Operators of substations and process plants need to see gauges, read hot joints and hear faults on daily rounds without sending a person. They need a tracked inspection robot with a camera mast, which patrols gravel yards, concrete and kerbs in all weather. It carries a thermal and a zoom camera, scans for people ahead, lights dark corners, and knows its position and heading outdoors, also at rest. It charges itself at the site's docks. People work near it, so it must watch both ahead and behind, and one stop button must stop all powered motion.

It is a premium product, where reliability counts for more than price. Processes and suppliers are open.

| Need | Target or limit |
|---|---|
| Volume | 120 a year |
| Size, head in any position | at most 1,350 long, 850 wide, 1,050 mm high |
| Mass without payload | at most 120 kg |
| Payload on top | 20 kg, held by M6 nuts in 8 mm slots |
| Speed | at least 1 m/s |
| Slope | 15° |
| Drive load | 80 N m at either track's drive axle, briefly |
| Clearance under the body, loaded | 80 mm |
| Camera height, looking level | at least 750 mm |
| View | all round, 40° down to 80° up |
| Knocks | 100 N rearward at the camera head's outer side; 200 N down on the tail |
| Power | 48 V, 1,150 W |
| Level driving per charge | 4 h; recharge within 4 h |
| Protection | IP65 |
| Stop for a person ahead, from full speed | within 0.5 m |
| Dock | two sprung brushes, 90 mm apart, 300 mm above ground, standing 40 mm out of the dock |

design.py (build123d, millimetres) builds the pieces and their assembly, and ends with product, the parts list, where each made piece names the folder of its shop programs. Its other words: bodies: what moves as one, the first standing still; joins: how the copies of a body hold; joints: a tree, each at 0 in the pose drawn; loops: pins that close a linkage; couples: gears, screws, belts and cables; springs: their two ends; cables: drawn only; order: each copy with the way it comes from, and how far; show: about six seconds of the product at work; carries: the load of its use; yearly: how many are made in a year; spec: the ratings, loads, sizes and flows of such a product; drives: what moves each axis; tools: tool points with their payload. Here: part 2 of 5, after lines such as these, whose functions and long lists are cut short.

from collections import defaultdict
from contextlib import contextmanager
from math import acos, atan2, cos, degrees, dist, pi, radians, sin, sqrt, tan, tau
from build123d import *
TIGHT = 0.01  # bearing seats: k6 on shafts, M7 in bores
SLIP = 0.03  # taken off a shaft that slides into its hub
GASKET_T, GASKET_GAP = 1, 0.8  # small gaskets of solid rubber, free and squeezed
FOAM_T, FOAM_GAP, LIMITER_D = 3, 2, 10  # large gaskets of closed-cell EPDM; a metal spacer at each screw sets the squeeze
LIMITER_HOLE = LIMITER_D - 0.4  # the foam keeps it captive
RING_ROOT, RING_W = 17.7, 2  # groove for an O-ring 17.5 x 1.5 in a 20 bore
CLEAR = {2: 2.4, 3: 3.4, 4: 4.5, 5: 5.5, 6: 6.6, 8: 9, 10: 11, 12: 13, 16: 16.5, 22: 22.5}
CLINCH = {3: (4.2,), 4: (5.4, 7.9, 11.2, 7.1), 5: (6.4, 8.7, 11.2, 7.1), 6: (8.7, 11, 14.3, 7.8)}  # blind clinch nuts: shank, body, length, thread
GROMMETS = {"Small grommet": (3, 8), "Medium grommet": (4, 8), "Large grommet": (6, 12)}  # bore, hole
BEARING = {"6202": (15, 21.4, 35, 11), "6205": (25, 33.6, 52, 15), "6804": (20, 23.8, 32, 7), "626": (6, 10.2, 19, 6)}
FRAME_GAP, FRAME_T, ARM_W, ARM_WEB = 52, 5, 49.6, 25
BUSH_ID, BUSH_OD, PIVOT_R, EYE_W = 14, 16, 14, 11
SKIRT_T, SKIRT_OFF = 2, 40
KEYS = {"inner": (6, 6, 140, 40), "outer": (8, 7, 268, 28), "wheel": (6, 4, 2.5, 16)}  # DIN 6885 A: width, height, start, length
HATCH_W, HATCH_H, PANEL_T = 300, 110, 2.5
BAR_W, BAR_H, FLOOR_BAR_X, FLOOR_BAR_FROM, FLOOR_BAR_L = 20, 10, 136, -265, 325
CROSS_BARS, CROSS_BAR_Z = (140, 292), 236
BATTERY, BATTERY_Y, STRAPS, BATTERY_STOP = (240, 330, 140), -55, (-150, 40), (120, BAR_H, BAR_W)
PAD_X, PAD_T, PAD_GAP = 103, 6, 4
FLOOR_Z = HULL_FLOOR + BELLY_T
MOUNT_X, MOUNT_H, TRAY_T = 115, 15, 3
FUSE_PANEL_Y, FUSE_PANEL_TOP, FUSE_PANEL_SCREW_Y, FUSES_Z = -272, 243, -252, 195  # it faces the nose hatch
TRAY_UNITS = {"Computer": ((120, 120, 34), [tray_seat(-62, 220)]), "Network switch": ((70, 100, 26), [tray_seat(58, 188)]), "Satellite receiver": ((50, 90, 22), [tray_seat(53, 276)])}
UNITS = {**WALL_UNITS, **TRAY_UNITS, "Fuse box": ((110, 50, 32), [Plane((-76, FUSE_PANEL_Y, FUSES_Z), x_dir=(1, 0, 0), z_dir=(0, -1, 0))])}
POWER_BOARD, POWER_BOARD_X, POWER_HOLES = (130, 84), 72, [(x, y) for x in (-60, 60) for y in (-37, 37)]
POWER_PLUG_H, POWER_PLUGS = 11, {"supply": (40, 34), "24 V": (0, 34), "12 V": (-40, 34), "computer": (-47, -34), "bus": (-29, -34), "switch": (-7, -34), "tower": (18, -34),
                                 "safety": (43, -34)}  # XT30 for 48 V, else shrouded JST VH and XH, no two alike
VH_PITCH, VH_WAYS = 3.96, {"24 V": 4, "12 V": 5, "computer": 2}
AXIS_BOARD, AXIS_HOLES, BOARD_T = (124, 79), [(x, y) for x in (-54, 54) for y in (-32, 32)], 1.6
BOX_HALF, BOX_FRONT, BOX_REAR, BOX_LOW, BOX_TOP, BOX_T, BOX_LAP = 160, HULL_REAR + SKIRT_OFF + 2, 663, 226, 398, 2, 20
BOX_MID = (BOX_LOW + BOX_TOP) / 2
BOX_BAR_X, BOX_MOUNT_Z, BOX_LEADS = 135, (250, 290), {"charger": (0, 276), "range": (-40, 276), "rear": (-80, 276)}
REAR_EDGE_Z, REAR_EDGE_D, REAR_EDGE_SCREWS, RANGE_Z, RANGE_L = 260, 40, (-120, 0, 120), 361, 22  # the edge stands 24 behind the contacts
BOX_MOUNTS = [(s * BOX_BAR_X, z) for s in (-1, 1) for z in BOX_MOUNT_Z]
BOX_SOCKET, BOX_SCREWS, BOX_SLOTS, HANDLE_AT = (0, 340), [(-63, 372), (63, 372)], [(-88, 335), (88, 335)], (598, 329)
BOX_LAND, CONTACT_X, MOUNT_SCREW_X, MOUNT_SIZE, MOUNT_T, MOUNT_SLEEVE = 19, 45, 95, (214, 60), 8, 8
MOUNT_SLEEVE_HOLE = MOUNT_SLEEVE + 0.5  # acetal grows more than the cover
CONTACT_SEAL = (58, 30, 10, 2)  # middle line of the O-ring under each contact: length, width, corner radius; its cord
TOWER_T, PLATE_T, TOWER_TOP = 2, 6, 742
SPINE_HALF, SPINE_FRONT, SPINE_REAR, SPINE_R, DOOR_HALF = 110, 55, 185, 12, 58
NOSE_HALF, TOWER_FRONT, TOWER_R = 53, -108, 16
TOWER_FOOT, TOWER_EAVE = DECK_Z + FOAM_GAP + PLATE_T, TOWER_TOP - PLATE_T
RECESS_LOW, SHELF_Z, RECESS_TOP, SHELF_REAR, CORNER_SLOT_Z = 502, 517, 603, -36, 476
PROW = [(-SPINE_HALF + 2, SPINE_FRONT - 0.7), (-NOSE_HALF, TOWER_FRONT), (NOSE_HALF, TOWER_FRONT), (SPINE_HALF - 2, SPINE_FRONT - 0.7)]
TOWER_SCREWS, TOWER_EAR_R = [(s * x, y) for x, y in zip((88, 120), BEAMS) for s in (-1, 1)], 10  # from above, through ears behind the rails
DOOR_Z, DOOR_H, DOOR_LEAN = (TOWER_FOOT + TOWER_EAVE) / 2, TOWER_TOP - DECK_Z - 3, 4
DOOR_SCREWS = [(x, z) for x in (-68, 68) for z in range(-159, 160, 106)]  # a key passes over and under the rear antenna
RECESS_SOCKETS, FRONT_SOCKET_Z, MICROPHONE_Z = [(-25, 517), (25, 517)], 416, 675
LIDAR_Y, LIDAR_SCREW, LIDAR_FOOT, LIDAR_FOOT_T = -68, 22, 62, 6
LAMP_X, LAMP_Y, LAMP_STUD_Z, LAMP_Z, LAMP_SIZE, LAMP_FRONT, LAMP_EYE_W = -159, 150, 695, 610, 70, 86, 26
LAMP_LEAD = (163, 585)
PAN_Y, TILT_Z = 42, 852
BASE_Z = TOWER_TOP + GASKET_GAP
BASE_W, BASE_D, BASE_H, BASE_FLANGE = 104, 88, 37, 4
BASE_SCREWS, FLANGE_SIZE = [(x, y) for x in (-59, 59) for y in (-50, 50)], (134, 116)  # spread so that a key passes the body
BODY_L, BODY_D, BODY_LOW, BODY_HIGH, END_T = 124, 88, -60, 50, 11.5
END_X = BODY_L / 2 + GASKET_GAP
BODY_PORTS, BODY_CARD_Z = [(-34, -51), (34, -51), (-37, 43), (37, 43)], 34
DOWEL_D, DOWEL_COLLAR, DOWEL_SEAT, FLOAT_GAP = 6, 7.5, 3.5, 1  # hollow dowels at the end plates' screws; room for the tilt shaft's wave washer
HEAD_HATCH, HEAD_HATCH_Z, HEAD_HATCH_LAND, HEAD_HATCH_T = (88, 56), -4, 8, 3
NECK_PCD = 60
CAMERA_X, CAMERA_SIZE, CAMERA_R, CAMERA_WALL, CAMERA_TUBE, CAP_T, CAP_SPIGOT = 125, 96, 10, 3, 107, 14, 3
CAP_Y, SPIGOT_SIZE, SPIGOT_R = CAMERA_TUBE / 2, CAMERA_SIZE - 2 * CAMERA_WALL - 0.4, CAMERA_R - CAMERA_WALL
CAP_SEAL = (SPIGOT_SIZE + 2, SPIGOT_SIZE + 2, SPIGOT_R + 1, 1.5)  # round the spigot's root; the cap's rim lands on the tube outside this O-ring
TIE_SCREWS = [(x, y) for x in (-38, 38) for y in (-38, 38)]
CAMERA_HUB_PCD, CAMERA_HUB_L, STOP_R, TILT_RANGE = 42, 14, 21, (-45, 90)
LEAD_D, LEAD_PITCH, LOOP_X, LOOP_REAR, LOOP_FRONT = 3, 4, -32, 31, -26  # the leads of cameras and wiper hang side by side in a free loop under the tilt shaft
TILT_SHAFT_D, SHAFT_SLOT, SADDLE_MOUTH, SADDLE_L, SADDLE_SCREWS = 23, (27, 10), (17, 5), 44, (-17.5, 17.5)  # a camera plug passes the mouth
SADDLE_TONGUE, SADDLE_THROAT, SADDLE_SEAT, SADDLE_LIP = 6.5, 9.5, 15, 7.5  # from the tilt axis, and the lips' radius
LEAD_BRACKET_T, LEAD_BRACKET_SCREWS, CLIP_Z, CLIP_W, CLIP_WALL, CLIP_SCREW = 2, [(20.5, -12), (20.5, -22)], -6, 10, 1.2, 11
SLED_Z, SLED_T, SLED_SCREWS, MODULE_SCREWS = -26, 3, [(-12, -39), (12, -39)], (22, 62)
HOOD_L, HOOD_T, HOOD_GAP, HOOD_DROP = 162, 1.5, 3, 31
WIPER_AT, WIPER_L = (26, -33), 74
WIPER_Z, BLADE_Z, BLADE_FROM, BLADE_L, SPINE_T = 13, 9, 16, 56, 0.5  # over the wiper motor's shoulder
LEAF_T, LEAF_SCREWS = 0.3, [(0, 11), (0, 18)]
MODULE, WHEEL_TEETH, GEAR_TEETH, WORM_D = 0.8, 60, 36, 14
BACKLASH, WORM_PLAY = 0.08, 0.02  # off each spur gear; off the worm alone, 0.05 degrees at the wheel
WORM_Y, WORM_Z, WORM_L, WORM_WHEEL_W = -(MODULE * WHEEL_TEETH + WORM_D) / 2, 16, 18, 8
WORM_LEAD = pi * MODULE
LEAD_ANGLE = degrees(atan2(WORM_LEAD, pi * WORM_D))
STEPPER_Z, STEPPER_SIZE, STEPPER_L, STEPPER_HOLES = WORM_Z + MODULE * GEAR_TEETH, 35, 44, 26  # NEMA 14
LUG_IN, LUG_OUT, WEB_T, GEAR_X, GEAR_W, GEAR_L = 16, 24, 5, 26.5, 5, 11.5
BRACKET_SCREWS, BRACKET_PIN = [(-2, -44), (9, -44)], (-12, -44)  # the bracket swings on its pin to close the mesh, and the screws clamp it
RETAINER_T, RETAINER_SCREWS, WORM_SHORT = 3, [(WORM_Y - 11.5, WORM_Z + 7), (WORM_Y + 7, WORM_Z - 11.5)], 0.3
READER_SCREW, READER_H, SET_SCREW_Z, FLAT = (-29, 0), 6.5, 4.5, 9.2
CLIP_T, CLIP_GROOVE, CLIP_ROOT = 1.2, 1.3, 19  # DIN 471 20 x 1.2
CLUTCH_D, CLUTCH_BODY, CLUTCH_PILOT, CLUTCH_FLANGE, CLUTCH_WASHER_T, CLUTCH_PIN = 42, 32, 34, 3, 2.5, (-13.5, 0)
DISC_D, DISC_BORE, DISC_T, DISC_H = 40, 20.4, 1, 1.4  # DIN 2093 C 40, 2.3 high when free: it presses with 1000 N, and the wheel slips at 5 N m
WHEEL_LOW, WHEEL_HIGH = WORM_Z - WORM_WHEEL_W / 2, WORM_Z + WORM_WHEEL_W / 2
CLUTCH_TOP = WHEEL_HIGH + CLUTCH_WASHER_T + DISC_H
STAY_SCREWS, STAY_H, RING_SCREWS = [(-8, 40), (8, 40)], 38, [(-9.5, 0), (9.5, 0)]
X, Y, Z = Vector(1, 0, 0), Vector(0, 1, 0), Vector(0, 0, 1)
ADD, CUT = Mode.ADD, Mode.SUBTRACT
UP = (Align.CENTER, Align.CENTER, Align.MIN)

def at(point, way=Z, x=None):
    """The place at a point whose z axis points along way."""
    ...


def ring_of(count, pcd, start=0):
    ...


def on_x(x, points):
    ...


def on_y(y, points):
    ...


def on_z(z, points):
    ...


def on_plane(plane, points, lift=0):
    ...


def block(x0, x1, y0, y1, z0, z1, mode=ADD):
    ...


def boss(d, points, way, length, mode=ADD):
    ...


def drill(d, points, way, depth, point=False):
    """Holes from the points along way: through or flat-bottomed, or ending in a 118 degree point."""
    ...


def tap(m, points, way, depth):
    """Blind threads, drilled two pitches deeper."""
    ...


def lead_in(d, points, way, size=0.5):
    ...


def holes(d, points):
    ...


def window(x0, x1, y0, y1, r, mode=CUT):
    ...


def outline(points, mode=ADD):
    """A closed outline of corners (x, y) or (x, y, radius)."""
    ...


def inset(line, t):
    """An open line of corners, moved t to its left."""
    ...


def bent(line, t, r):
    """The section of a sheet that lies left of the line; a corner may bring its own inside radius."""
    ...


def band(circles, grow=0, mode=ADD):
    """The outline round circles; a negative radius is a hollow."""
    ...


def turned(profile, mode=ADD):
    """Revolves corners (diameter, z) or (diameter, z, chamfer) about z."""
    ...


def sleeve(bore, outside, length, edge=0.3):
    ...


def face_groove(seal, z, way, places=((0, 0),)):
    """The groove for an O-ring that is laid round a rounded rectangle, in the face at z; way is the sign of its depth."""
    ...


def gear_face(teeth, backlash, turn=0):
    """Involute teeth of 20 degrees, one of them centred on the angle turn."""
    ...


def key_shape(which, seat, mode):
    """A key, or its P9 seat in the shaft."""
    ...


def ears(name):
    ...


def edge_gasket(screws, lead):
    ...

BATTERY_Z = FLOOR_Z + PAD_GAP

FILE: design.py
def make_battery_pad():
    with BuildPart() as p:
        with BuildSketch():
            RectangleRounded(25, BATTERY[1] - 10, 4)
        extrude(amount=PAD_T)
    return p.part


def make_battery_strap():
    foot, top, half = FLOOR_Z + BAR_H, BATTERY_Z + BATTERY[2], BATTERY[0] / 2 + 2
    with BuildPart() as p:
        with BuildSketch(Plane.XZ):
            bent([(-FLOOR_BAR_X - 11, foot), (-half, foot), (-half, top), (half, top), (half, foot), (FLOOR_BAR_X + 11, foot)], 2, 2)
        extrude(amount=20, both=True)
        drill(CLEAR[6], [(s * FLOOR_BAR_X, 0, foot) for s in (-1, 1)], Z, 2)
    return p.part


TRAY_MOUNTS = [(s * MOUNT_X, y) for y in CROSS_BARS for s in (-1, 1)]


def make_tray():
    with BuildPart() as p:
        with BuildSketch():
            window(-MOUNT_X - 15, MOUNT_X + 15, CROSS_BARS[0] - 15, CROSS_BARS[1] + 25, 10, ADD)
            holes(CLEAR[6], TRAY_MOUNTS)
            for (length, width, _), (seat,) in TRAY_UNITS.values():  # air reaches each unit's floor
                with Locations((seat.origin.X, seat.origin.Y)):
                    RectangleRounded(width - 24, length - 20, 8, mode=CUT)
            holes(4, [(ear.X, ear.Y) for name, (_, (seat,)) in TRAY_UNITS.items() for ear in on_plane(seat, ears(name))])
        extrude(amount=-TRAY_T)
    return p.part


POWER_PLANE = Plane((POWER_BOARD_X, FUSE_PANEL_Y + PANEL_T - 12, FUSES_Z), x_dir=-X, z_dir=-Y)
FUSE_PANEL_SCREWS = [(s * FLOOR_BAR_X, FUSE_PANEL_SCREW_Y) for s in (-1, 1)]


def make_fuse_panel():
    foot = FLOOR_Z + BAR_H
    with BuildPart() as p:
        with BuildSketch(Plane.YZ):
            bent([(FUSE_PANEL_Y, FUSE_PANEL_TOP), (FUSE_PANEL_Y, foot), (FUSE_PANEL_SCREW_Y + 10, foot)], PANEL_T, PANEL_T)
        extrude(amount=FLOOR_BAR_X + 14, both=True)
        drill(CLEAR[6], on_z(foot, FUSE_PANEL_SCREWS), Z, PANEL_T)
        drill(4, on_plane(UNITS["Fuse box"][1][0], ears("Fuse box")), Y, PANEL_T)
        drill(CLINCH[3][0], on_plane(POWER_PLANE, POWER_HOLES, -12), -Y, PANEL_T)
        with BuildSketch(Plane.XZ.offset(-FUSE_PANEL_Y)):  # a window behind the power board
            with Locations((POWER_BOARD_X, FUSES_Z)):
                RectangleRounded(POWER_BOARD[0] - 30, POWER_BOARD[1] - 24, 8)
        extrude(amount=-PANEL_T, mode=CUT)
    return p.part


def board(size, mounts, pegs=()):
    with BuildPart() as p:
        with BuildSketch():
            Rectangle(*size)
            holes(3.2, mounts)
            for peg in pegs:
                holes(1.45, [peg])
        extrude(amount=BOARD_T)
    return p.part


def make_power_board():
    pegs = [Vector(POWER_PLUGS[name]) + Vector(-1.5 - VH_PITCH * (ways - 1), 3.4) / 2 for name, ways in VH_WAYS.items()]  # of the shrouded sockets
    return board(POWER_BOARD, POWER_HOLES, pegs)


def make_pan_board():
    return board(AXIS_BOARD, AXIS_HOLES)


def make_tilt_board():
    return board(AXIS_BOARD, AXIS_HOLES)


# ---------------------------------------------------------------- green charging box
BOX_END, BOX_HIGH = BOX_REAR - FOAM_GAP - BOX_T, BOX_TOP - BOX_MID
COVER_SCREWS = [(s * (BOX_HALF - BOX_LAND / 2), u * (BOX_HIGH - BOX_LAND / 2)) for s in (-1, 0, 1) for u in (-1, 1)]
BOX_GROMMETS = {"charger": "Large grommet", "range": "Medium grommet", "rear": "Medium grommet"}
REAR_EDGE_LEAD = -BOX_LEADS["rear"][0]


def make_box_shell():
    with BuildPart() as p:
        with BuildSketch(Plane.XY.offset(BOX_LOW + BOX_T)):
            bent([(-BOX_HALF, BOX_END), (-BOX_HALF, BOX_FRONT), (BOX_HALF, BOX_FRONT), (BOX_HALF, BOX_END)], BOX_T, 10)
        extrude(amount=BOX_TOP - BOX_LOW - 2 * BOX_T)
        with BuildSketch(Plane.XZ.offset(-BOX_FRONT)):
            with Locations(*BOX_SLOTS):
                SlotOverall(28, 6, rotation=90)
        extrude(amount=-BOX_T, mode=CUT)
        with BuildSketch(Plane.YZ):
            with Locations(HANDLE_AT):
                RectangleRounded(72, 32, 2)
        extrude(amount=BOX_HALF, both=True, mode=CUT)
        drill(CLEAR[5], on_y(BOX_FRONT, BOX_MOUNTS + BOX_SCREWS), Y, BOX_T)
        drill(CLEAR[22], on_y(BOX_FRONT, [BOX_SOCKET]), Y, BOX_T)
        for name, place in BOX_LEADS.items():
            drill(GROMMETS[BOX_GROMMETS[name]][1], on_y(BOX_FRONT, [place]), Y, BOX_T)
    return p.part


def make_box_lid():
    """Top and bottom of the box; its outer face lies at z = 0."""
    with BuildPart() as p:
        with BuildSketch():
            outline([(-BOX_HALF, BOX_END), (-BOX_HALF, BOX_FRONT, 12), (BOX_HALF, BOX_FRONT, 12), (BOX_HALF, BOX_END)])
        extrude(amount=-BOX_T)
    return p.part


def box_ring(margin, hole, t):
    with BuildPart() as p:
        with BuildSketch():
            RectangleRounded(2 * (BOX_HALF - margin), 2 * (BOX_HIGH - margin), 2)
            RectangleRounded(2 * (BOX_HALF - BOX_LAND), 2 * (BOX_HIGH - BOX_LAND), 4, mode=CUT)
            holes(hole, COVER_SCREWS)
        extrude(amount=t)
    return p.part


def make_box_frame():  # the land for the cover's gasket
    return box_ring(0, CLINCH[4][0], BOX_T)


def make_box_gasket():
    return box_ring(2, LIMITER_HOLE, FOAM_T)


BOX_BAR_T, BOX_BAR_L = 12, BOX_TOP - BOX_LOW - 2 * BOX_T
MOUNT_SCREWS = [(x, y) for x in (-MOUNT_SCREW_X, 0, MOUNT_SCREW_X) for y in (-21, 21)]


def make_box_bar():  # it spreads the pull of the mounting screws
    with BuildPart() as p:
        Box(BAR_W, BOX_BAR_T, BOX_BAR_L)
        drill(CLEAR[5], [(0, -BOX_BAR_T / 2, z - BOX_MID) for z in BOX_MOUNT_Z], Y, BOX_BAR_T)
    return p.part


def make_box_cover():
    """Its outer face lies at z = 0."""
    wide, high = BOX_HALF + BOX_T + 0.3, BOX_HIGH + BOX_T + 0.3
    with BuildPart() as p:
        for plane, half, length in ((Plane.XZ, wide, high), (Plane.YZ, high, wide)):
            with BuildSketch(plane):
                bent([(half, -BOX_LAP), (half, 0), (-half, 0), (-half, -BOX_LAP)], BOX_T, BOX_T)
            extrude(amount=length - 2 * BOX_T - 1, both=True)
        drill(CLEAR[4], on_z(0, COVER_SCREWS), -Z, BOX_T)
        drill(CLINCH[4][0], on_z(0, MOUNT_SCREWS), -Z, BOX_T)
        drill(CLEAR[5], [(x, REAR_EDGE_Z - BOX_MID, 0) for x in REAR_EDGE_SCREWS], -Z, BOX_T)
        drill(8, [(REAR_EDGE_LEAD, REAR_EDGE_Z - BOX_MID, 0)], -Z, BOX_T)
        drill(CLEAR[22], [(0, RANGE_Z - BOX_MID, 0)], -Z, BOX_T)
        with BuildSketch():  # room round the live screws of the dock contacts
            with Locations(*CONTACTS):
                SlotCenterToCenter(40, 24)
        extrude(amount=-BOX_T, mode=CUT)
    return p.part


CONTACTS, CONTACT_SCREWS = [(-CONTACT_X, 0), (CONTACT_X, 0)], [(-20, 0), (20, 0)]


def make_rear_bumper_gasket():
    return edge_gasket(REAR_EDGE_SCREWS, REAR_EDGE_LEAD)


def make_contact_mount():  # steel sleeves take its screws' force, so it has no threads
    with BuildPart() as p:
        with BuildSketch():
            RectangleRounded(*MOUNT_SIZE, 6)
            holes(CLEAR[5], [(middle + x, y) for middle, _ in CONTACTS for x, y in CONTACT_SCREWS])
            holes(22, CONTACTS)
            holes(MOUNT_SLEEVE_HOLE, MOUNT_SCREWS)
        extrude(amount=MOUNT_T)
        face_groove(CONTACT_SEAL, MOUNT_T, -1, CONTACTS)
    return p.part


def make_mount_gasket():
    with BuildPart() as p:
        with BuildSketch():
            RectangleRounded(*MOUNT_SIZE, 6)
            with Locations(*CONTACTS):
                RectangleRounded(72, 36, 10, mode=CUT)
            holes(LIMITER_HOLE, MOUNT_SCREWS)
        extrude(amount=FOAM_T)
    return p.part


def make_dock_contact():  # the dock's sprung brushes meet it; its lead is screwed to the middle
    with BuildPart() as p:
        with BuildSketch():
            RectangleRounded(70, 40, 5)
            holes(5, [(0, 0), *CONTACT_SCREWS])
        extrude(amount=8)
    return p.part


# ---------------------------------------------------------------- tower
def make_spine():
    r = SPINE_R - TOWER_T
    with BuildPart() as p:
        with BuildSketch(Plane.XY.offset(TOWER_FOOT)):
            bent([(-DOOR_HALF, SPINE_REAR), (-SPINE_HALF, SPINE_REAR, r), (-SPINE_HALF, SPINE_FRONT), (SPINE_HALF, SPINE_FRONT), (SPINE_HALF, SPINE_REAR, r), (DOOR_HALF, SPINE_REAR)], TOWER_T, TOWER_T)
        extrude(amount=TOWER_EAVE - TOWER_FOOT)
        with BuildSketch(Plane.XZ.offset(-SPINE_FRONT)):  # ways into both boxes
            window(-65, 65, RECESS_TOP + 20, TOWER_EAVE + 20, 10, ADD)
            window(-50, 50, FRONT_SOCKET_Z - 30, RECESS_LOW - 25, 10, ADD)
        extrude(amount=-TOWER_T, mode=CUT)
        drill(CLEAR[16], on_y(SPINE_FRONT, RECESS_SOCKETS), Y, TOWER_T)
        drill(CLEAR[12], [(-SPINE_HALF, LAMP_Y, LAMP_STUD_Z)], X, TOWER_T)
        drill(8, [(-SPINE_HALF, *LAMP_LEAD)], X, TOWER_T)
        drill(CLINCH[4][0], [(x, SPINE_REAR, DOOR_Z + z) for x, z in DOOR_SCREWS], -Y, TOWER_T)
    return p.part


def prow(low, high):
    with BuildSketch(Plane.XY.offset(low)) as s:
        bent(PROW, TOWER_T, TOWER_R - TOWER_T)
    extrude(s.sketch, amount=high - low)


def prow_plan(margin=0):
    a, b, c, d = inset(PROW, margin)
    return [(a[0], SPINE_FRONT), a, (*b, TOWER_R - margin), (*c, TOWER_R - margin), d, (d[0], SPINE_FRONT)]


def make_upper_box():
    with BuildPart() as p:
        prow(RECESS_TOP + TOWER_T, TOWER_EAVE)
        drill(CLEAR[16], [(0, TOWER_FRONT, MICROPHONE_Z)], Y, TOWER_T)
    return p.part


CHEEK_WAY = (Vector(PROW[1]) - Vector(PROW[0])).normalized()
CHEEK = Plane((*PROW[0], 0), x_dir=CHEEK_WAY, z_dir=CHEEK_WAY.cross(Z))


def make_lower_box():
    along, cheek = CHEEK_WAY, CHEEK
    step, corner = (PROW[0][1] - SHELF_REAR) / -along.Y, dist(PROW[0], PROW[1])
    with BuildPart() as p:
        prow(TOWER_FOOT, SHELF_Z)
        with BuildSketch(cheek) as s:
            outline([(0, CORNER_SLOT_Z), (10, CORNER_SLOT_Z), (10, RECESS_LOW), (step - 14, RECESS_LOW), (step, SHELF_Z), (0, SHELF_Z)])
        cut = extrude(amount=-TOWER_T, mode=CUT)
        mirror(cut, Plane.YZ, mode=CUT)
        with BuildSketch(Plane.XY.offset(CORNER_SLOT_Z - 2)):  # air slots round both front corners
            end = Vector(PROW[0]) + along * (corner - 30)
            out, back = end + cheek.z_dir * 4, end - cheek.z_dir * 4
            outline([(out.X, out.Y), (-NOSE_HALF - 4, TOWER_FRONT - 4), (-34, TOWER_FRONT - 4), (-34, TOWER_FRONT + 10), (back.X, back.Y)])
            mirror(about=Plane.YZ)
        extrude(amount=4, mode=CUT)
        drill(CLEAR[16], [(0, TOWER_FRONT, FRONT_SOCKET_Z)], Y, TOWER_T)
    return p.part


NOTCH_PLATE = (20, 32)


def make_notch_plate():  # it shuts the notch at the back of each cheek
    with BuildPart() as p:
        Box(*NOTCH_PLATE, TOWER_T)
    return p.part


def make_recess_ceiling():
    with BuildPart() as p:
        with BuildSketch():
            outline(prow_plan())
        extrude(amount=TOWER_T)
    return p.part


def make_recess_floor():
    with BuildPart() as p:
        with BuildSketch():
            outline(prow_plan(TOWER_T + 0.1))
            window(-SPINE_HALF, SPINE_HALF, TOWER_FRONT - 10, SHELF_REAR, 1)
        extrude(amount=-TOWER_T)
    return p.part


LIDAR_SCREWS = [(x, y) for x in (-LIDAR_SCREW, LIDAR_SCREW) for y in (-LIDAR_SCREW, LIDAR_SCREW)]


def make_lidar_shelf():  # its riser reaches both cheeks, and is welded to them
    bend, low = SHELF_REAR - 2 * TOWER_T, RECESS_LOW - SHELF_Z - TOWER_T
    (x0, y0), *_ = inset(PROW, TOWER_T + 0.1)
    half = lambda y: -x0 - (y - y0) * CHEEK_WAY.X / CHEEK_WAY.Y
    with BuildPart() as p:
        with BuildSketch():
            outline(prow_plan(TOWER_T + 0.1))
            window(-SPINE_HALF, SPINE_HALF, bend, SPINE_REAR, 1)
        extrude(amount=-TOWER_T)
        with BuildSketch(Plane.YZ):
            bent([(SHELF_REAR, low), (SHELF_REAR, 0), (bend - 1, 0)], TOWER_T, TOWER_T)
        extrude(amount=half(bend), both=True)
        block(-half(SHELF_REAR - TOWER_T), half(SHELF_REAR - TOWER_T), SHELF_REAR - TOWER_T, SHELF_REAR, low, -2 * TOWER_T)
        drill(CLINCH[4][0], [(x, LIDAR_Y + y, 0) for x, y in LIDAR_SCREWS], -Z, TOWER_T)
        drill(20, [(0, LIDAR_Y, 0)], -Z, TOWER_T)
    return p.part


def make_lidar_gasket():
    with BuildPart() as p:
        with BuildSketch():
            RectangleRounded(LIDAR_FOOT - 6, LIDAR_FOOT - 6, 5)
            holes(36, [(0, 0)])
            holes(CLEAR[4], LIDAR_SCREWS)
        extrude(amount=GASKET_T)
    return p.part


def tower_plan():
    outline([*prow_plan()[1:-1], (SPINE_HALF, SPINE_FRONT + 5), (SPINE_HALF, SPINE_REAR, SPINE_R), (-SPINE_HALF, SPINE_REAR, SPINE_R), (-SPINE_HALF, SPINE_FRONT + 5)])


def foot_plate(screw_hole, t):
    half = [(36, -92, 6), (36, -62, 6), (60, -20, 6), (85, 45, 6), (85, 168, 6)]
    with BuildPart() as p:
        with BuildSketch():
            tower_plan()
            for x, y in TOWER_SCREWS:
                SlotCenterPoint((0.8 * x, y), (x, y), 2 * TOWER_EAR_R)
            outline(half + [(-x, y, r) for x, y, r in half[::-1]], CUT)
            holes(screw_hole, TOWER_SCREWS)
        extrude(amount=t)
    return p.part


def make_tower_foot():
    return foot_plate(CLEAR[6], PLATE_T)


def make_foot_gasket():
    return foot_plate(LIMITER_HOLE, FOAM_T)


def drive_opening(y=0):
    window(-50, 50, y - 41, y + 41, 6)


def make_tower_top():
    with BuildPart() as p:
        with BuildSketch():
            tower_plan()
            drive_opening(PAN_Y)
            holes(CLINCH[6][0], [(x, PAN_Y + y) for x, y in BASE_SCREWS])
        extrude(amount=PLATE_T)
    return p.part


DOOR_BOARD = [(y, x) for x, y in AXIS_HOLES]


def make_tower_door():
    with BuildPart() as p:
        with BuildSketch():
            RectangleRounded(2 * DOOR_HALF + 44, DOOR_H, 5)
            holes(CLEAR[4], DOOR_SCREWS)
            holes(CLINCH[3][0], DOOR_BOARD)
        extrude(amount=TOWER_T)
    return p.part


def make_door_gasket():
    with BuildPart() as p:
        with BuildSketch():
            RectangleRounded(2 * DOOR_HALF + 42, DOOR_H, 5)
            RectangleRounded(2 * DOOR_HALF, TOWER_EAVE - TOWER_FOOT, 3, mode=CUT)
            holes(LIMITER_HOLE, DOOR_SCREWS)
        extrude(amount=FOAM_T)
    return p.part


LAMP_SEAT = -LAMP_X - SPINE_HALF - LAMP_EYE_W / 2


def make_lamp_stud():
    """z runs outward from the tower's wall; M12 at both ends."""
    with BuildPart() as p:
        turned([(0, -15), (12, -15, 1.2), (12, 0), (30, 0, 0.3), (30, 8, 1), (20, 8), (20, LAMP_SEAT, 0.3), (12, LAMP_SEAT),
                (12, LAMP_SEAT + 52, 1.2), (0, LAMP_SEAT + 52)])
    return p.part


def make_lamp_washer():
    return sleeve(12.5, 34, 6, 1)


LAMP_DROP = LAMP_STUD_Z - LAMP_Z - LAMP_SIZE / 2


def make_lamp_arm():
    with BuildPart() as p:
        with BuildSketch(Plane.YZ):
            band([(0, 0, 26), (-30, -34, -8), (-18, 3 - LAMP_DROP, 3), (-3, 3 - LAMP_DROP, 3), (9, -35, -8)])
            holes(12.2, [(0, 0)])
        extrude(amount=LAMP_EYE_W / 2, both=True)
        tap(8, [(0, -11, -LAMP_DROP)], Z, 14)
    return p.part


# ---------------------------------------------------------------- worm unit
def unit_seats(place):
    """What a worm unit and its encoder need in the face that they stand on."""
    plane = Plane(place)
    tap(4, on_plane(plane, BRACKET_SCREWS), -plane.z_dir, 7.5)
    tap(3, on_plane(plane, [READER_SCREW]), -plane.z_dir, 7.5)
    drill(3 - 2 * TIGHT, on_plane(plane, [BRACKET_PIN]), -plane.z_dir, 7, point=True)


STEPPER_SCREWS = [(WORM_Y + y, STEPPER_Z + z) for y, z in ring_of(4, STEPPER_HOLES * sqrt(2), 45)]


def make_worm_bracket():  # NEMA 14 face, 626 seats
    low, high, half = WORM_Y - STEPPER_SIZE / 2, WORM_Y + 11.5, STEPPER_SIZE / 2
    with BuildPart() as p:
        block(-LUG_OUT, LUG_OUT, low, high, 0, WORM_Z + 11)
        block(-LUG_IN, LUG_IN, low, high, WEB_T, WORM_Z + 11, CUT)
        block(LUG_IN, LUG_OUT, low, WORM_Y + half, WORM_Z + 11, STEPPER_Z + half)
        drill(CLEAR[4], on_z(0, BRACKET_SCREWS), Z, WEB_T)
        drill(3, on_z(0, [BRACKET_PIN]), Z, WEB_T)
        for s in (-1, 1):
            drill(16.5, [(s * LUG_OUT, WORM_Y, WORM_Z)], -s * X, LUG_OUT - LUG_IN)
            drill(19 - TIGHT, [(s * LUG_OUT, WORM_Y, WORM_Z)], -s * X, 6)
            lead_in(19 - TIGHT, [(s * LUG_OUT, WORM_Y, WORM_Z)], -s * X)
        drill(22.05, [(LUG_OUT, WORM_Y, STEPPER_Z)], -X, LUG_OUT - LUG_IN)
        drill(CLEAR[3], on_x(LUG_OUT, STEPPER_SCREWS), -X, LUG_OUT - LUG_IN)
        tap(3, on_x(-LUG_OUT, RETAINER_SCREWS), X, 5.8)
    return p.part


def make_bearing_retainer():  # it holds the worm's fixed bearing against the thrust
    with BuildPart() as p:
        with BuildSketch(Plane.YZ):
            band([(*RETAINER_SCREWS[0], 4), (WORM_Y - 1, WORM_Z - 1, 11), (*RETAINER_SCREWS[1], 4), (WORM_Y, WORM_Z, 11)])
            holes(15.5, [(WORM_Y, WORM_Z)])
            holes(CLEAR[3], RETAINER_SCREWS)
        extrude(amount=-RETAINER_T)
    return p.part


def make_worm_blank():  # 626 seats: the one at -z is clamped by the end screw, the other is free of its shoulder
    tip, seat, journal = WORM_D + 2 * MODULE, 6 + TIGHT / 2, LUG_OUT - 6
    with BuildPart() as p:
        turned([(0, WORM_SHORT - LUG_OUT), (seat, WORM_SHORT - LUG_OUT, 0.4), (seat, -journal), (9, -journal, 0.2), (9, -WORM_L / 2), (tip, -WORM_L / 2), (tip, WORM_L / 2), (9, WORM_L / 2),
                (9, journal - WORM_SHORT, 0.2), (seat, journal - WORM_SHORT), (seat, LUG_OUT + 0.5), (5 - SLIP, LUG_OUT + 1), (5 - SLIP, GEAR_X + GEAR_L, 0.4), (0, GEAR_X + GEAR_L)])
        tap(3, [(0, 0, WORM_SHORT - LUG_OUT)], Z, 6.5)
    return p.part


def make_worm():  # single start, right hand; in NLGI 2 lithium grease with MoS2 it passes on 40% of the motor's work, and still locks itself
    tip, root, blank = WORM_D / 2 + MODULE, WORM_D / 2 - 1.25 * MODULE, make_worm_blank()
    gap = lambda r: WORM_LEAD / 4 + WORM_PLAY / 2 + (r - WORM_D / 2) * tan(radians(20))
    groove = Face(Wire.make_polygon([(root, 0, -gap(root)), (tip + 0.2, 0, -gap(tip + 0.2)), (tip + 0.2, 0, gap(tip + 0.2)), (root, 0, gap(root))]))
    one_turn = Solid.sweep(groove, Wire(Edge.make_helix(WORM_LEAD, WORM_LEAD, WORM_D / 2)), is_frenet=True)
    with BuildPart() as p:
        add(blank)
        for k in range(-5, 5):
            add(Pos(0, 0, k * WORM_LEAD) * one_turn, mode=CUT)
        block(-3, -2, -3, 3, GEAR_X + GEAR_W, GEAR_X + GEAR_L, CUT)
    return p.part


WHEEL_KEY_TOP, WHEEL_KEYWAY = 10 + KEYS["wheel"][1] / 2 - 0.5, KEYS["wheel"][0] + 0.04  # D10

def make_worm_wheel():  # it can slip on the clutch hub; hobbed straight through, without a throat
    twist = degrees(WORM_WHEEL_W * tan(radians(LEAD_ANGLE)) / (MODULE * WHEEL_TEETH / 2))
    with BuildPart() as p:
        add(Solid.extrude_linear_with_rotation(Pos(0, 0, WHEEL_LOW) * gear_face(WHEEL_TEETH, 0, -twist / 2), (0, 0, WHEEL_LOW), (0, 0, WORM_WHEEL_W), twist))
        drill(CLUTCH_PILOT, [(0, 0, WHEEL_LOW)], Z, WORM_WHEEL_W)
        lead_in(CLUTCH_PILOT, [(0, 0, WHEEL_LOW)], Z)
    return p.part


CLUTCH_END = WHEEL_HIGH - 0.5


def make_clutch_hub():  # DIN 6885-3 keyway 6 x 4
    flange, pilot = WHEEL_LOW - CLUTCH_FLANGE, CLUTCH_PILOT - SLIP
    with BuildPart() as p:
        turned([(20, CLIP_T, 0.3), (CLUTCH_BODY, CLIP_T, 0.5), (CLUTCH_BODY, flange), (CLUTCH_D, flange, 0.3), (CLUTCH_D, WHEEL_LOW, 0.3), (pilot, WHEEL_LOW), (pilot, CLUTCH_END, 0.5),
                (20, CLUTCH_END, 0.5)])
        block(0, WHEEL_KEY_TOP + 0.1, -WHEEL_KEYWAY / 2, WHEEL_KEYWAY / 2, 0, CLUTCH_END, CUT)
        drill(4, [(0, 0, SET_SCREW_Z)], X, CLUTCH_BODY / 2)
        drill(3 - 2 * TIGHT, on_z(CLUTCH_END, [CLUTCH_PIN]), -Z, 8.5, point=True)
    return p.part


def make_clutch_washer():  # a pin makes it turn with the hub
    with BuildPart() as p:
        with BuildSketch():
            Circle(CLUTCH_D / 2)
            holes(20.2, [(0, 0)])
            holes(3.1, [CLUTCH_PIN])
        extrude(amount=CLUTCH_WASHER_T)
    return p.part


def clip_groove(low):
    turned([(CLIP_ROOT, low), (21, low), (21, low + CLIP_GROOVE), (CLIP_ROOT, low + CLIP_GROOVE)], CUT)


def wheel_keyseat(face):
    """The seat of a worm wheel's key, toward -x, in a shaft whose wheel lies below z = face."""
    width, height, start, length = KEYS["wheel"]
    with BuildSketch(Plane.YZ.offset(height - WHEEL_KEY_TOP)) as s:
        with Locations((0, face - start - length / 2)):
            SlotOverall(length, width - 2 * TIGHT, rotation=90)
    extrude(s.sketch, amount=-height, mode=CUT)


def ring_groove(z):
    turned([(RING_ROOT, z - RING_W / 2), (21, z - RING_W / 2), (21, z + RING_W / 2), (RING_ROOT, z + RING_W / 2)], CUT)


GEAR_SET = (GEAR_W + GEAR_L) / 2


def make_spur_gear():
    with BuildPart() as p:
        extrude(gear_face(GEAR_TEETH, BACKLASH), amount=GEAR_W, dir=Z)
        turned([(0, GEAR_W), (14, GEAR_W), (14, GEAR_L, 0.5), (0, GEAR_L)])
        drill(5, [(0, 0, 0)], Z, GEAR_L)
        drill(3, [(0, 0, GEAR_SET)], -X, 7)
    return p.part


# ---------------------------------------------------------------- head
PAN_UNIT = at((0, 0, 0), -Z, -Y)  # on the base's underside
NECK_H = TILT_Z + BODY_LOW - BASE_Z
NECK_RING, NECK_BORE, NECK_LEAD_IN = NECK_H + 2.5, 20, 0.8


def make_head_base():  # 6804 seats, seal 22 x 32 x 7
    with BuildPart() as p:
        with BuildSketch():
            RectangleRounded(*FLANGE_SIZE, 7)
            holes(CLEAR[6], BASE_SCREWS)
        extrude(amount=BASE_FLANGE)
        with BuildSketch():
            RectangleRounded(BASE_W, BASE_D, 4)
        extrude(amount=BASE_H)
        drill(28, [(0, 0, 0)], Z, BASE_H)
        drill(32 - TIGHT, [(0, 0, 0)], Z, 7)
        drill(32 - TIGHT, [(0, 0, BASE_H)], -Z, 14.5)
        lead_in(32 - TIGHT, [(0, 0, 0)], Z)
        lead_in(32 - TIGHT, [(0, 0, BASE_H)], -Z)
        with BuildSketch():  # pockets
            for s in (-1, 1):
                window(-46, -16, s * 28 - 11, s * 28 + 11, 8, ADD)
        extrude(amount=BASE_H - 7, mode=CUT)
        unit_seats(PAN_UNIT)
        tap(4, on_plane(Plane(PAN_UNIT), STAY_SCREWS), Z, 7.5)
    return p.part


def make_base_gasket():
    with BuildPart() as p:
        with BuildSketch():
            RectangleRounded(*FLANGE_SIZE, 7)
            drive_opening()
            holes(CLEAR[6], BASE_SCREWS)
        extrude(amount=GASKET_T)
    return p.part


def make_pan_shaft():
    """z = 0 at the base's underside."""
    seat, shoulder, end = 20 + TIGHT / 2, BASE_H - 7.5, 10 - STAY_H
    with BuildPart() as p:
        turned([(12, end, 0.5), (20 - SLIP, end, 0.5), (20 - SLIP, 0), (seat, 0.5), (seat, shoulder), (22, shoulder, 0.3), (22, BASE_H + 1), (46, BASE_H + 1, 0.5), (46, NECK_H - 4),
                (72, NECK_H - 4, 0.5), (72, NECK_H, 0.3), (19.9, NECK_H), (19.9, NECK_H + 5, 0.5), (12, NECK_H + 5, 1)])
        drill(CLEAR[4], on_z(NECK_H, ring_of(4, NECK_PCD, 45)), -Z, 4)
        wheel_keyseat(0)
        for low in (-CLIP_GROOVE, -CLUTCH_TOP - CLIP_T):
            clip_groove(low)
        ring_groove(NECK_RING)
    return p.part


def make_ring_stay():
    with BuildPart() as p:
        with BuildSketch(Plane.YZ):
            bent([(-12, STAY_H - 2), (28, STAY_H - 2), (28, 0), (47, 0)], 2, 2)
        extrude(amount=15, both=True)
        drill(CLEAR[4], on_z(0, STAY_SCREWS), Z, 2)
        drill(13, [(0, 0, STAY_H)], -Z, 2)
        drill(2, on_z(STAY_H, RING_SCREWS), -Z, 2)
    return p.part


def body_outline(margin=0, mode=ADD):
    half, low, high = BODY_D / 2 - margin, BODY_LOW + margin, BODY_HIGH - margin
    outline([(-half, low, 16 - margin), (half, low, 16 - margin), (half, high, 7 - margin), (-half, high, 7 - margin)], mode)


def body_room():
    """The inside of the centre frame, with screw ports and a card slot on each wall."""
    wall, card = BODY_D / 2 - 4, BODY_CARD_Z
    half = [(29, BODY_LOW + 6, 1), (29, -47.5, 1.5), (wall, -45, 1), (wall, card - 3.1, 0.5), (wall - 3, card - 3.1, 0.5), (wall - 3, card - 0.1, 0.5), (wall, card - 0.1),
            (wall, card + BOARD_T + 0.1), (wall - 3, card + BOARD_T + 0.1, 0.5), (wall - 3, 38.5, 0.5), (32.5, 39.5, 1.5), (32.5, BODY_HIGH - 4, 1)]
    outline(half + [(-c[0], *c[1:]) for c in half[::-1]], CUT)


HEAD_HATCH_SCREWS = [(s * (HEAD_HATCH[0] + HEAD_HATCH_LAND) / 2, u * (HEAD_HATCH[1] + HEAD_HATCH_LAND) / 2)
                     for s in (-1, -1 / 3, 1 / 3, 1) for u in (-1, 0, 1) if u or abs(s) == 1]  # evenly round the rim, so that the cover presses its gasket all round


def make_centre_frame():
    back = Plane((0, BODY_D / 2, HEAD_HATCH_Z), x_dir=-X, z_dir=Y)
    with BuildPart() as p:
        with BuildSketch(Plane.YZ):
            body_outline()
            body_room()
            holes(3.3, BODY_PORTS)
        extrude(amount=BODY_L / 2, both=True)
        for s in (-1, 1):
            drill(4, on_x(s * BODY_L / 2, BODY_PORTS), -s * X, 15)
            drill(DOWEL_D, on_x(s * BODY_L / 2, BODY_PORTS), -s * X, DOWEL_SEAT)
        with BuildSketch(back):  # the way to the tilt board's plugs
            RectangleRounded(*HEAD_HATCH, 7)
        extrude(amount=-4, mode=CUT)
        drill(3, on_plane(back, HEAD_HATCH_SCREWS), -Y, 4)
        drill(NECK_BORE, [(0, 0, BODY_LOW)], Z, 6)
        lead_in(NECK_BORE, [(0, 0, BODY_LOW)], Z, NECK_LEAD_IN)  # for the pan shaft's O-ring
        drill(4, on_z(BODY_LOW, ring_of(4, NECK_PCD, 45)), Z, 6)
    return p.part


def hatch_plate(t, opening):
    with BuildPart() as p:
        with BuildSketch():
            RectangleRounded(*[size + 2 * HEAD_HATCH_LAND + 2 for size in HEAD_HATCH], 5)
            holes(CLEAR[3], HEAD_HATCH_SCREWS)
            if opening:
                RectangleRounded(*[size - 2 for size in HEAD_HATCH], 6, mode=CUT)
        extrude(amount=t)
    return p.part


def make_head_hatch():
    return hatch_plate(HEAD_HATCH_T, False)


def make_hatch_gasket():
    return hatch_plate(GASKET_T, True)


def make_dowel_sleeve():  # it lines the end plate up, and its collar takes the screw's force off gasket and bearings
    d, half, end = DOWEL_D - SLIP, GASKET_GAP / 2, GASKET_GAP / 2 + DOWEL_SEAT - 0.5
    with BuildPart() as p:
        turned([(4.2, -end, 0.2), (d, -end, 0.3), (d, -half), (DOWEL_COLLAR, -half), (DOWEL_COLLAR, half), (d, half), (d, end, 0.3), (4.2, end, 0.2)])
    return p.part


def make_end_gasket():
    with BuildPart() as p:
        with BuildSketch():
            body_outline()
            outline([(-28, -54), (28, -54), (28, -46), (40, -43), (40, 37), (31, 38), (31, 46), (-31, 46), (-31, 38), (-40, 37), (-40, -43), (-28, -46)], CUT)
            holes(DOWEL_COLLAR + 0.3, BODY_PORTS)
        extrude(amount=GASKET_T)
    return p.part


def end_plate(side):
    """Its inner face lies at z = 0 and it reaches to -z; y is up. 6804 seat, seal 20 x 28 x 4."""
    with BuildPart() as p:
        with BuildSketch():
            body_outline()
            holes(CLEAR[4], BODY_PORTS)
            holes(28 - TIGHT, [(0, 0)])
        extrude(amount=-END_T)
        drill(32 - TIGHT, [(0, 0, 0)], -Z, 7)
        lead_in(32 - TIGHT, [(0, 0, 0)], -Z)
        drill(DOWEL_D, on_z(0, BODY_PORTS), -Z, DOWEL_SEAT)
        drill(8, on_z(-END_T, BODY_PORTS), Z, 4.5)
        with BuildSketch(Plane.XY.offset(-END_T)):  # the groove whose ends stop the tilt
            SlotArc(Edge.make_three_point_arc(*[(-side * STOP_R * sin(radians(a)), STOP_R * cos(radians(a))) for a in (TILT_RANGE[0], 0, TILT_RANGE[1])]), 5.5)
        extrude(amount=4, mode=CUT)
        if side > 0:
            unit_seats(Location())
        else:
            tap(3, on_z(0, LEAD_BRACKET_SCREWS), -Z, 7)
    return p.part


def make_drive_end_plate():
    return end_plate(1)


def make_plain_end_plate():
    return end_plate(-1)


CAMERA_WALL_X = CAMERA_X - CAMERA_SIZE / 2 + CAMERA_WALL
HUB_SET, HUB_FLAT, HUB_RING = 9, 6, 2


def make_tilt_shaft():
    """z runs to the robot's left, y is up. It slides in both bearings, and a wave washer at its shoulder takes up their play."""
    seat, end = 20 - SLIP, CAMERA_WALL_X + CAMERA_HUB_L
    with BuildPart() as p:
        turned([(12, -end, 0.8), (seat, -end, 0.8), (seat, FLOAT_GAP - END_X), (TILT_SHAFT_D, FLOAT_GAP - END_X, 0.3), (TILT_SHAFT_D, END_X - CLUTCH_TOP, 0.3),
                (seat, END_X - CLUTCH_TOP), (seat, end, 0.8), (12, end, 0.8)])
        for s in (-1, 1):
            block(-11, -FLAT, -10, 10, s * (CAMERA_WALL_X + HUB_SET - HUB_FLAT / 2), s * (CAMERA_WALL_X + HUB_SET + HUB_FLAT / 2), CUT)
            ring_groove(s * (CAMERA_WALL_X + HUB_RING))
        wheel_keyseat(END_X)
        clip_groove(END_X - CLIP_GROOVE)
        with BuildSketch(Plane.YZ):  # the slot that the lead saddle lines
            with Locations((0, LOOP_X)):
                SlotOverall(*SHAFT_SLOT, rotation=90)
        extrude(amount=-12, mode=CUT)
        drill(3, [(0, 0, LOOP_X + z) for z in SADDLE_SCREWS], -X, 12)
    return p.part


def make_lead_saddle():  # its tongue lines the shaft's slot, and its round lips keep the leads at R9 or more, whatever the tilt
    """z runs along the tilt shaft, and the mouth opens toward -x."""
    length, width = SADDLE_MOUTH
    top, side = SADDLE_THROAT + SADDLE_LIP, width / 2 + 2 * SADDLE_LIP
    with BuildPart() as p:
        with BuildSketch():
            outline([(0, width / 2), (-top, width / 2, SADDLE_LIP), (-top, side, SADDLE_LIP), (-6, side, 6), (0, TILT_SHAFT_D / 2 + 2)])
            mirror(about=Plane.XZ)
        extrude(amount=SADDLE_L / 2, both=True)
        for s in (-1, 1):
            block(-SADDLE_SEAT, 0, -side / 2, side / 2, s * length / 2, s * SADDLE_L / 2)
        drill(TILT_SHAFT_D + 0.1, [(0, 0, -SADDLE_L / 2)], Z, SADDLE_L)
        with BuildSketch(Plane.YZ.offset(-SADDLE_TONGUE)):
            SlotOverall(*[size - 0.6 for size in SHAFT_SLOT], rotation=90)
        extrude(amount=SADDLE_TONGUE - TILT_SHAFT_D / 2 - 0.5)
        block(-SADDLE_SEAT, 0, -width / 2, width / 2, -length / 2, length / 2, CUT)
        drill(CLEAR[3], [(0, 0, z) for z in SADDLE_SCREWS], -X, SADDLE_SEAT)
    return p.part


def make_lead_bracket():  # on the plain end plate; the loop of leads is clipped to its arm
    face, low = LOOP_REAR - LEAD_D / 2, LEAD_BRACKET_SCREWS[-1][1] - 5
    with BuildPart() as p:
        with BuildSketch(Plane.XY.offset(low)):
            bent([(LOOP_X + CLIP_SCREW + 5, face), (-END_X, face), (-END_X, LEAD_BRACKET_SCREWS[0][0] - 4.5)], LEAD_BRACKET_T, LEAD_BRACKET_T)
        extrude(amount=CLIP_Z + CLIP_W / 2 - low)
        block(LOOP_X - 18, 0, 0, face, low, CLIP_Z - CLIP_W / 2, CUT)
        drill(CLEAR[3], on_x(-END_X, LEAD_BRACKET_SCREWS), X, LEAD_BRACKET_T)
        drill(3, [(LOOP_X + CLIP_SCREW, face, CLIP_Z)], -Y, LEAD_BRACKET_T)
    return p.part


CAMERA_HUB_SCREWS = ring_of(4, CAMERA_HUB_PCD, 45)


def make_camera_hub():
    with BuildPart() as p:
        turned([(20, -CAMERA_WALL, 0.5), (27.9, -CAMERA_WALL, 0.5), (27.9, 0), (54, 0, 0.3), (54, 6, 0.5), (32, 6), (32, CAMERA_HUB_L, 0.5), (20, CAMERA_HUB_L, 0.5)])
        drill(4, on_z(0, CAMERA_HUB_SCREWS), Z, 6)
        drill(4 - 2 * TIGHT, [(0, STOP_R, 0)], Z, 6)
        drill(5, [(-16, 0, HUB_SET)], X, 32)
    return p.part


def make_camera_tube():
    """Its wall at -x faces the centre frame."""
    wall = -CAMERA_SIZE / 2
    with BuildPart() as p:
        with BuildSketch(Plane.XZ):
            RectangleRounded(CAMERA_SIZE, CAMERA_SIZE, CAMERA_R)
            RectangleRounded(CAMERA_SIZE - 2 * CAMERA_WALL, CAMERA_SIZE - 2 * CAMERA_WALL, CAMERA_R - CAMERA_WALL, mode=CUT)
        extrude(amount=CAMERA_TUBE / 2, both=True)
        drill(28, [(wall, 0, 0)], X, CAMERA_WALL)
        drill(CLEAR[4], on_x(wall, CAMERA_HUB_SCREWS), X, CAMERA_WALL)
        drill(4.1, [(wall, 0, STOP_R)], X, CAMERA_WALL)
    return p.part


def cap_blank():
    """The face on the tube lies at z = 0, the outside toward +z; y is up."""
    with BuildSketch() as s:
        RectangleRounded(CAMERA_SIZE, CAMERA_SIZE, CAMERA_R)
    extrude(s.sketch, amount=CAP_T)
    with BuildSketch() as s:
        RectangleRounded(SPIGOT_SIZE, SPIGOT_SIZE, SPIGOT_R)
    extrude(s.sketch, amount=-CAP_SPIGOT)
    face_groove(CAP_SEAL, 0, 1)
    tap(4, [(0, CAMERA_SIZE / 2, CAP_T / 2)], -Y, 9)


def front_cap(aperture):
    cap_blank()
    drill(aperture, [(0, 0, CAP_T)], -Z, CAP_T + CAP_SPIGOT)
    tap(5, on_z(-CAP_SPIGOT, TIE_SCREWS), Z, 11.5)
    tap(3, on_z(-CAP_SPIGOT, SLED_SCREWS), Z, 8)


def make_thermal_cap():
    with BuildPart() as p:
        front_cap(38)
        drill(43, [(0, 0, CAP_T)], -Z, 6)
        drill(52, [(0, 0, CAP_T)], -Z, 1.5)
    return p.part


def make_zoom_cap():
    with BuildPart() as p:
        front_cap(44)
        drill(56, [(0, 0, CAP_T)], -Z, 3)
        drill(8, on_z(CAP_T, [WIPER_AT]), -Z, CAP_T)
        drill(13, on_z(-CAP_SPIGOT, [WIPER_AT]), Z, CAP_T + CAP_SPIGOT - 6)
    return p.part


def make_rear_cap():
    with BuildPart() as p:
        cap_blank()
        with BuildSketch(Plane.XY.offset(-CAP_SPIGOT)):
            RectangleRounded(66, 66, 12)
        extrude(amount=CAP_T, mode=CUT)
        drill(CLEAR[5], on_z(CAP_T, TIE_SCREWS), -Z, CAP_T + CAP_SPIGOT)
        drill(10, on_z(CAP_T, TIE_SCREWS), -Z, 7)
    return p.part


def make_camera_sled():  # in the front cap's frame
    with BuildPart() as p:
        with BuildSketch(Plane.YZ):
            bent([(SLED_Z, -MODULE_SCREWS[1] - 10), (SLED_Z, -CAP_SPIGOT), (SLED_Z - 18.5, -CAP_SPIGOT)], SLED_T, SLED_T)
        extrude(amount=18, both=True)
        drill(CLEAR[3], on_z(-CAP_SPIGOT, SLED_SCREWS), -Z, SLED_T)
        drill(CLEAR[3], [(0, SLED_Z, -z) for z in MODULE_SCREWS], -Y, SLED_T)
    return p.part


HOOD_SCREWS = [(0, s * (CAP_Y + CAP_T / 2)) for s in (-1, 1)]


def make_hood():
    """Its skirt hangs at +x."""
    top = CAMERA_SIZE / 2 + HOOD_GAP + HOOD_T
    with BuildPart() as p:
        with BuildSketch(Plane.XZ):
            bent([(top, top - HOOD_DROP), (top, top), (-CAMERA_SIZE / 2, top)], HOOD_T, CAMERA_R)
        extrude(amount=HOOD_L / 2, both=True)
        fillet(p.edges().filter_by(Axis.X).group_by(Axis.Z)[0], 8)
        fillet(p.edges().filter_by(Axis.Z).group_by(Axis.X)[0], 8)
        drill(CLEAR[4], on_z(top, HOOD_SCREWS), -Z, HOOD_T)
    return p.part


def make_wiper_arm():
    with BuildPart() as p:
        with BuildSketch():
            band([(0, 0, 7), (9, 13, -6), (0, WIPER_L, 3), (-9, 13, -6)])
            holes(3, [(0, 0)])
        extrude(amount=6)
        drill(3, [(0, 0, 3)], -Y, 7)
        drill(2, on_z(0, LEAF_SCREWS), Z, 6)
    return p.part


def make_wiper_spring():  # under the arm; it is bent 3.5 degrees further than it sits, and presses the blade's middle with 1 N
    middle, drop = BLADE_FROM + BLADE_L / 2, BLADE_Z + SPINE_T - WIPER_Z
    with BuildPart() as p:
        with BuildSketch(Plane.YZ):
            bent([(LEAF_SCREWS[0][1] - 3, -LEAF_T), (LEAF_SCREWS[1][1] + 4, -LEAF_T), (middle - 2, drop), (middle + 3, drop)], LEAF_T, 1.5)
        extrude(amount=2.5, both=True)
        drill(2.2, on_z(0, LEAF_SCREWS), -Z, LEAF_T)
    return p.part


def make_blade_spine():  # it spreads the spring's force along the blade
    with BuildPart() as p:
        block(-2, 2, 0, BLADE_L, 0, SPINE_T)
    return p.part


def make_wiper_blade():  # its thin lip is drawn 0.4 into the window
    with BuildPart() as p:
        with BuildSketch(Plane.XZ):
            outline([(-2, 0), (-2, -1), (-0.3, -1), (-0.3, -3.4), (0.3, -3.4), (0.3, -1), (2, -1), (2, 0)])
        extrude(amount=-BLADE_L)
    return p.part


# ---------------------------------------------------------------- standard parts
SOCKET_HEAD = {2: (3.8, 1.5), 3: (5.5, 2.5), 4: (7, 3), 5: (8.5, 4), 6: (10, 5), 8: (13, 6), 10: (16, 8)}  # head, key
BUTTON_HEAD = {3: (5.7, 1.65, 2), 4: (7.6, 2.2, 2.5), 5: (9.5, 2.75, 3), 6: (10.5, 3.3, 4), 8: (14, 4.4, 5)}  # head, height, key
HEXAGON = {6: (10, 4), 8: (13, 5.3), 10: (16, 6.4), 12: (18, 7.5)}  # across flats, height of a bolt's head


def hexagon(flats, z, height, mode=ADD):
    with BuildSketch(Plane.XY.offset(z)) as s:
        RegularPolygon(flats / 2, 6, major_radius=False)
    extrude(s.sketch, amount=height, mode=mode)


def shank(m, length):
    turned([(0, -length), (m, -length, min(0.6, 0.12 * m)), (m, 0), (0, 0)])


def make_socket_screw(m, length):
    head, key = SOCKET_HEAD[m]
    with BuildPart() as p:
        shank(m, length)
        turned([(0, 0), (head, 0), (head, m, 0.09 * m), (0, m)])
        hexagon(key, m, -0.55 * m, CUT)
    return p.part


def make_button_screw(m, length):
    head, height, key = BUTTON_HEAD[m]
    with BuildPart() as p:
        shank(m, length)
        turned([(0, 0), (head, 0), (head, 0.15 * height), (0.9 * head, 0.4 * height), (0.7 * head, 0.75 * height), (0.45 * head, height), (0, height)])
        hexagon(key, height, -0.6 * height, CUT)
    return p.part


def make_hex_bolt(m, length):
    with BuildPart() as p:
        shank(m, length)
        hexagon(HEXAGON[m][0], 0, HEXAGON[m][1])
    return p.part


def make_flange_screw(m, length):
    with BuildPart() as p:
        add(make_button_screw(m, length))
        turned([(0, 0), (2.2 * m, 0), (2.2 * m, 1.5, 0.5), (0, 1.5)])
    return p.part


def make_shoulder_screw():
    with BuildPart() as p:
        turned([(0, -ARM_WEB - 11), (6, -ARM_WEB - 11, 0.6), (6, -ARM_WEB), (8 - SLIP, -ARM_WEB, 0.3), (8 - SLIP, 0), (13, 0), (13, 5.5, 0.6), (0, 5.5)])
        hexagon(4, 5.5, -3.3, CUT)
    return p.part


def make_set_screw(m, length):
    with BuildPart() as p:
        shank(m, length)
        hexagon(m / 2, 0, -0.45 * m, CUT)
    return p.part


def make_nut(m, flats, height, collar=0):
    with BuildPart() as p:
        hexagon(flats, 0, height)
        if collar:
            turned([(0, height), (0.94 * flats, height), (0.8 * flats, height + collar), (0, height + collar)])
        drill(m, [(0, 0, 0)], Z, height + collar)
    return p.part


def make_clinch_nut(m):
    neck, body, length, thread = CLINCH[m]
    with BuildPart() as p:
        turned([(m, -0.9), (neck, -0.9), (neck, 0), (body, 0), (body, length - 0.9, 0.8), (0, length - 0.9), (0, thread - 0.9), (m, thread - 0.9)])
    return p.part


def make_standoff():
    with BuildPart() as p:
        turned([(0, 0), (CLINCH[3][0], 0), (CLINCH[3][0], 12), (3, 12), (3, 5.5), (0, 5.5)])
    return p.part


def make_skirt_spacer():
    with BuildPart() as p:
        shank(5, 8)
        hexagon(10, 0, SKIRT_OFF)
        drill(5, [(0, 0, SKIRT_OFF)], -Z, 14)
    return p.part


def make_bonded_seal(m, outside):
    """A steel ring 1 thick, which takes the screw's force; its rubber lip stands proud on both faces."""
    lip = m + 0.7 + 0.22 * m
    with BuildPart() as p:
        turned([(m + 0.7, -0.12), (lip, -0.12), (lip, 0), (outside, 0), (outside, 1), (lip, 1), (lip, 1.12), (m + 0.7, 1.12)])
    return p.part


def make_o_ring(bore, cord):
    with BuildPart() as p:
        Torus((bore + cord) / 2, cord / 2)
    return p.part


def make_laid_ring(length, width, r, cord):
    """An O-ring as it lies in its groove."""
    with BuildPart() as p:
        with BuildSketch() as line:
            RectangleRounded(length, width, r)
        with BuildSketch(Plane.XZ):
            with Locations((length / 2, 0)):
                Circle(cord / 2)
        sweep(p.pending_faces[-1], line.sketch.wire())
    return p.part


def make_preload_ring():
    with BuildPart() as p:
        turned([(20, 0, 0.3), (32, 0, 0.3), (32, 6, 0.3), (20, 6, 0.3)])
        with PolarLocations(16, 4):
            Box(4, 4, 6, align=UP, mode=CUT)
    return p.part


def make_dowel(d, length):
    with BuildPart() as p:
        turned([(0, 0), (d, 0, 0.1 * d), (d, length, 0.1 * d), (0, length)])
    return p.part


def make_inner_ring(size):
    bore, shoulder, _, width = BEARING[size]
    return sleeve(bore, shoulder, width, 0)


def make_outer_ring(size):
    _, shoulder, outside, width = BEARING[size]
    with BuildPart() as p:
        turned([(shoulder + 0.1, 0), (outside, 0, 0.3), (outside, width, 0.3), (shoulder + 0.1, width)])
    return p.part


def make_gland():
    with BuildPart() as p:
        turned([(0, -8), (16, -8), (16, 0), (15.2, 0), (15.2, 5.5), (21.2, 5.5), (21.2, 19), (15.2, 25), (0, 25)])
        hexagon(19, 0, 3.5)
        drill(8, [(0, 0, -8)], Z, 33)
    return p.part


def make_grommet(bore, hole):
    """For 2 mm sheet, which lies from z = -2 to 0."""
    with BuildPart() as p:
        turned([(bore, -3.5), (hole + 1.6, -3.5, 0.7), (hole + 1.6, -2), (hole, -2), (hole, 0), (hole + 4, 0), (hole + 4, 2, 1), (bore, 2)])
    return p.part


def make_lead_grommet():
    """In the lead saddle's frame; it is drawn 0.15 into the throat all round."""
    length, width = SADDLE_MOUTH
    with BuildPart() as p:
        block(-SADDLE_THROAT, -SADDLE_TONGUE, -width / 2 - 0.15, width / 2 + 0.15, -length / 2 - 0.15, length / 2 + 0.15)
        drill(LEAD_D, [(0, 0, k * LEAD_PITCH) for k in (-1, 0, 1)], -X, SADDLE_THROAT)
    return p.part


def make_lead_clip():
    """Its foot lies at z = 0, and the leads run along y."""
    half = LEAD_PITCH + LEAD_D / 2
    with BuildPart() as p:
        with BuildSketch(Plane.XZ):
            top = LEAD_D + CLIP_WALL
            outline([(-half - CLIP_WALL, 0), (-half, 0), (-half, LEAD_D, 1), (half, LEAD_D, 1), (half, 0), (CLIP_SCREW + 4, 0), (CLIP_SCREW + 4, CLIP_WALL), (half + CLIP_WALL, CLIP_WALL),
                     (half + CLIP_WALL, top, 2), (-half - CLIP_WALL, top, 2)])
        extrude(amount=CLIP_W / 2, both=True)
        drill(CLEAR[3], [(CLIP_SCREW, 0, 0)], Z, CLIP_WALL)
    return p.part


def make_key(which, seat):
    with BuildPart() as p:
        key_shape(which, seat, ADD)
    return p.part


def make_circlip(groove, outside):
    with BuildPart() as p:
        turned([(groove, 0), (outside, 0), (outside, CLIP_T), (groove, CLIP_T)])
        block(0, outside, -2, 2, 0, CLIP_T, CUT)
    return p.part


def make_disc_spring():
    with BuildPart() as p:
        turned([(DISC_D - 1, 0), (DISC_D, 0), (DISC_D, DISC_T), (DISC_BORE + 2, DISC_H), (DISC_BORE, DISC_H), (DISC_BORE, DISC_H - DISC_T)])
    return p.part


def make_wave_washer():
    """Drawn 0.15 into the bearing and into the shaft's shoulder."""
    low, high, t = -0.15, FLOAT_GAP - 0.1, 0.25
    with BuildPart() as p:
        with BuildSketch(Plane.XZ):
            wave = [(-13, high), (-10.5, high), (-8.5, low), (-7, low), (-1.5, high), (1.5, high), (7, low), (8.5, low), (10.5, high), (13, high)]
            outline(wave + [(x, z + t) for x, z in wave[::-1]])
        extrude(amount=13, both=True)
        turned([(20.2, -1), (23.6, -1), (23.6, 2), (20.2, 2)], Mode.INTERSECT)
    return p.part


def make_ring_lug():
    with BuildPart() as p:
        with BuildSketch():
            band([(0, 0, 4.5), (0, -7.5, 2.3)])
            holes(5.3, [(0, 0)])
        extrude(amount=0.8)
        boss(4.4, [(0, -7.5, 0)], Z, 10)
    return p.part


def make_flanged_bush():
    with BuildPart() as p:
        turned([(BUSH_ID, -12), (BUSH_OD, -12, 0.4), (BUSH_OD, 0), (22, 0), (22, 1), (BUSH_ID, 1)])
    return p.part
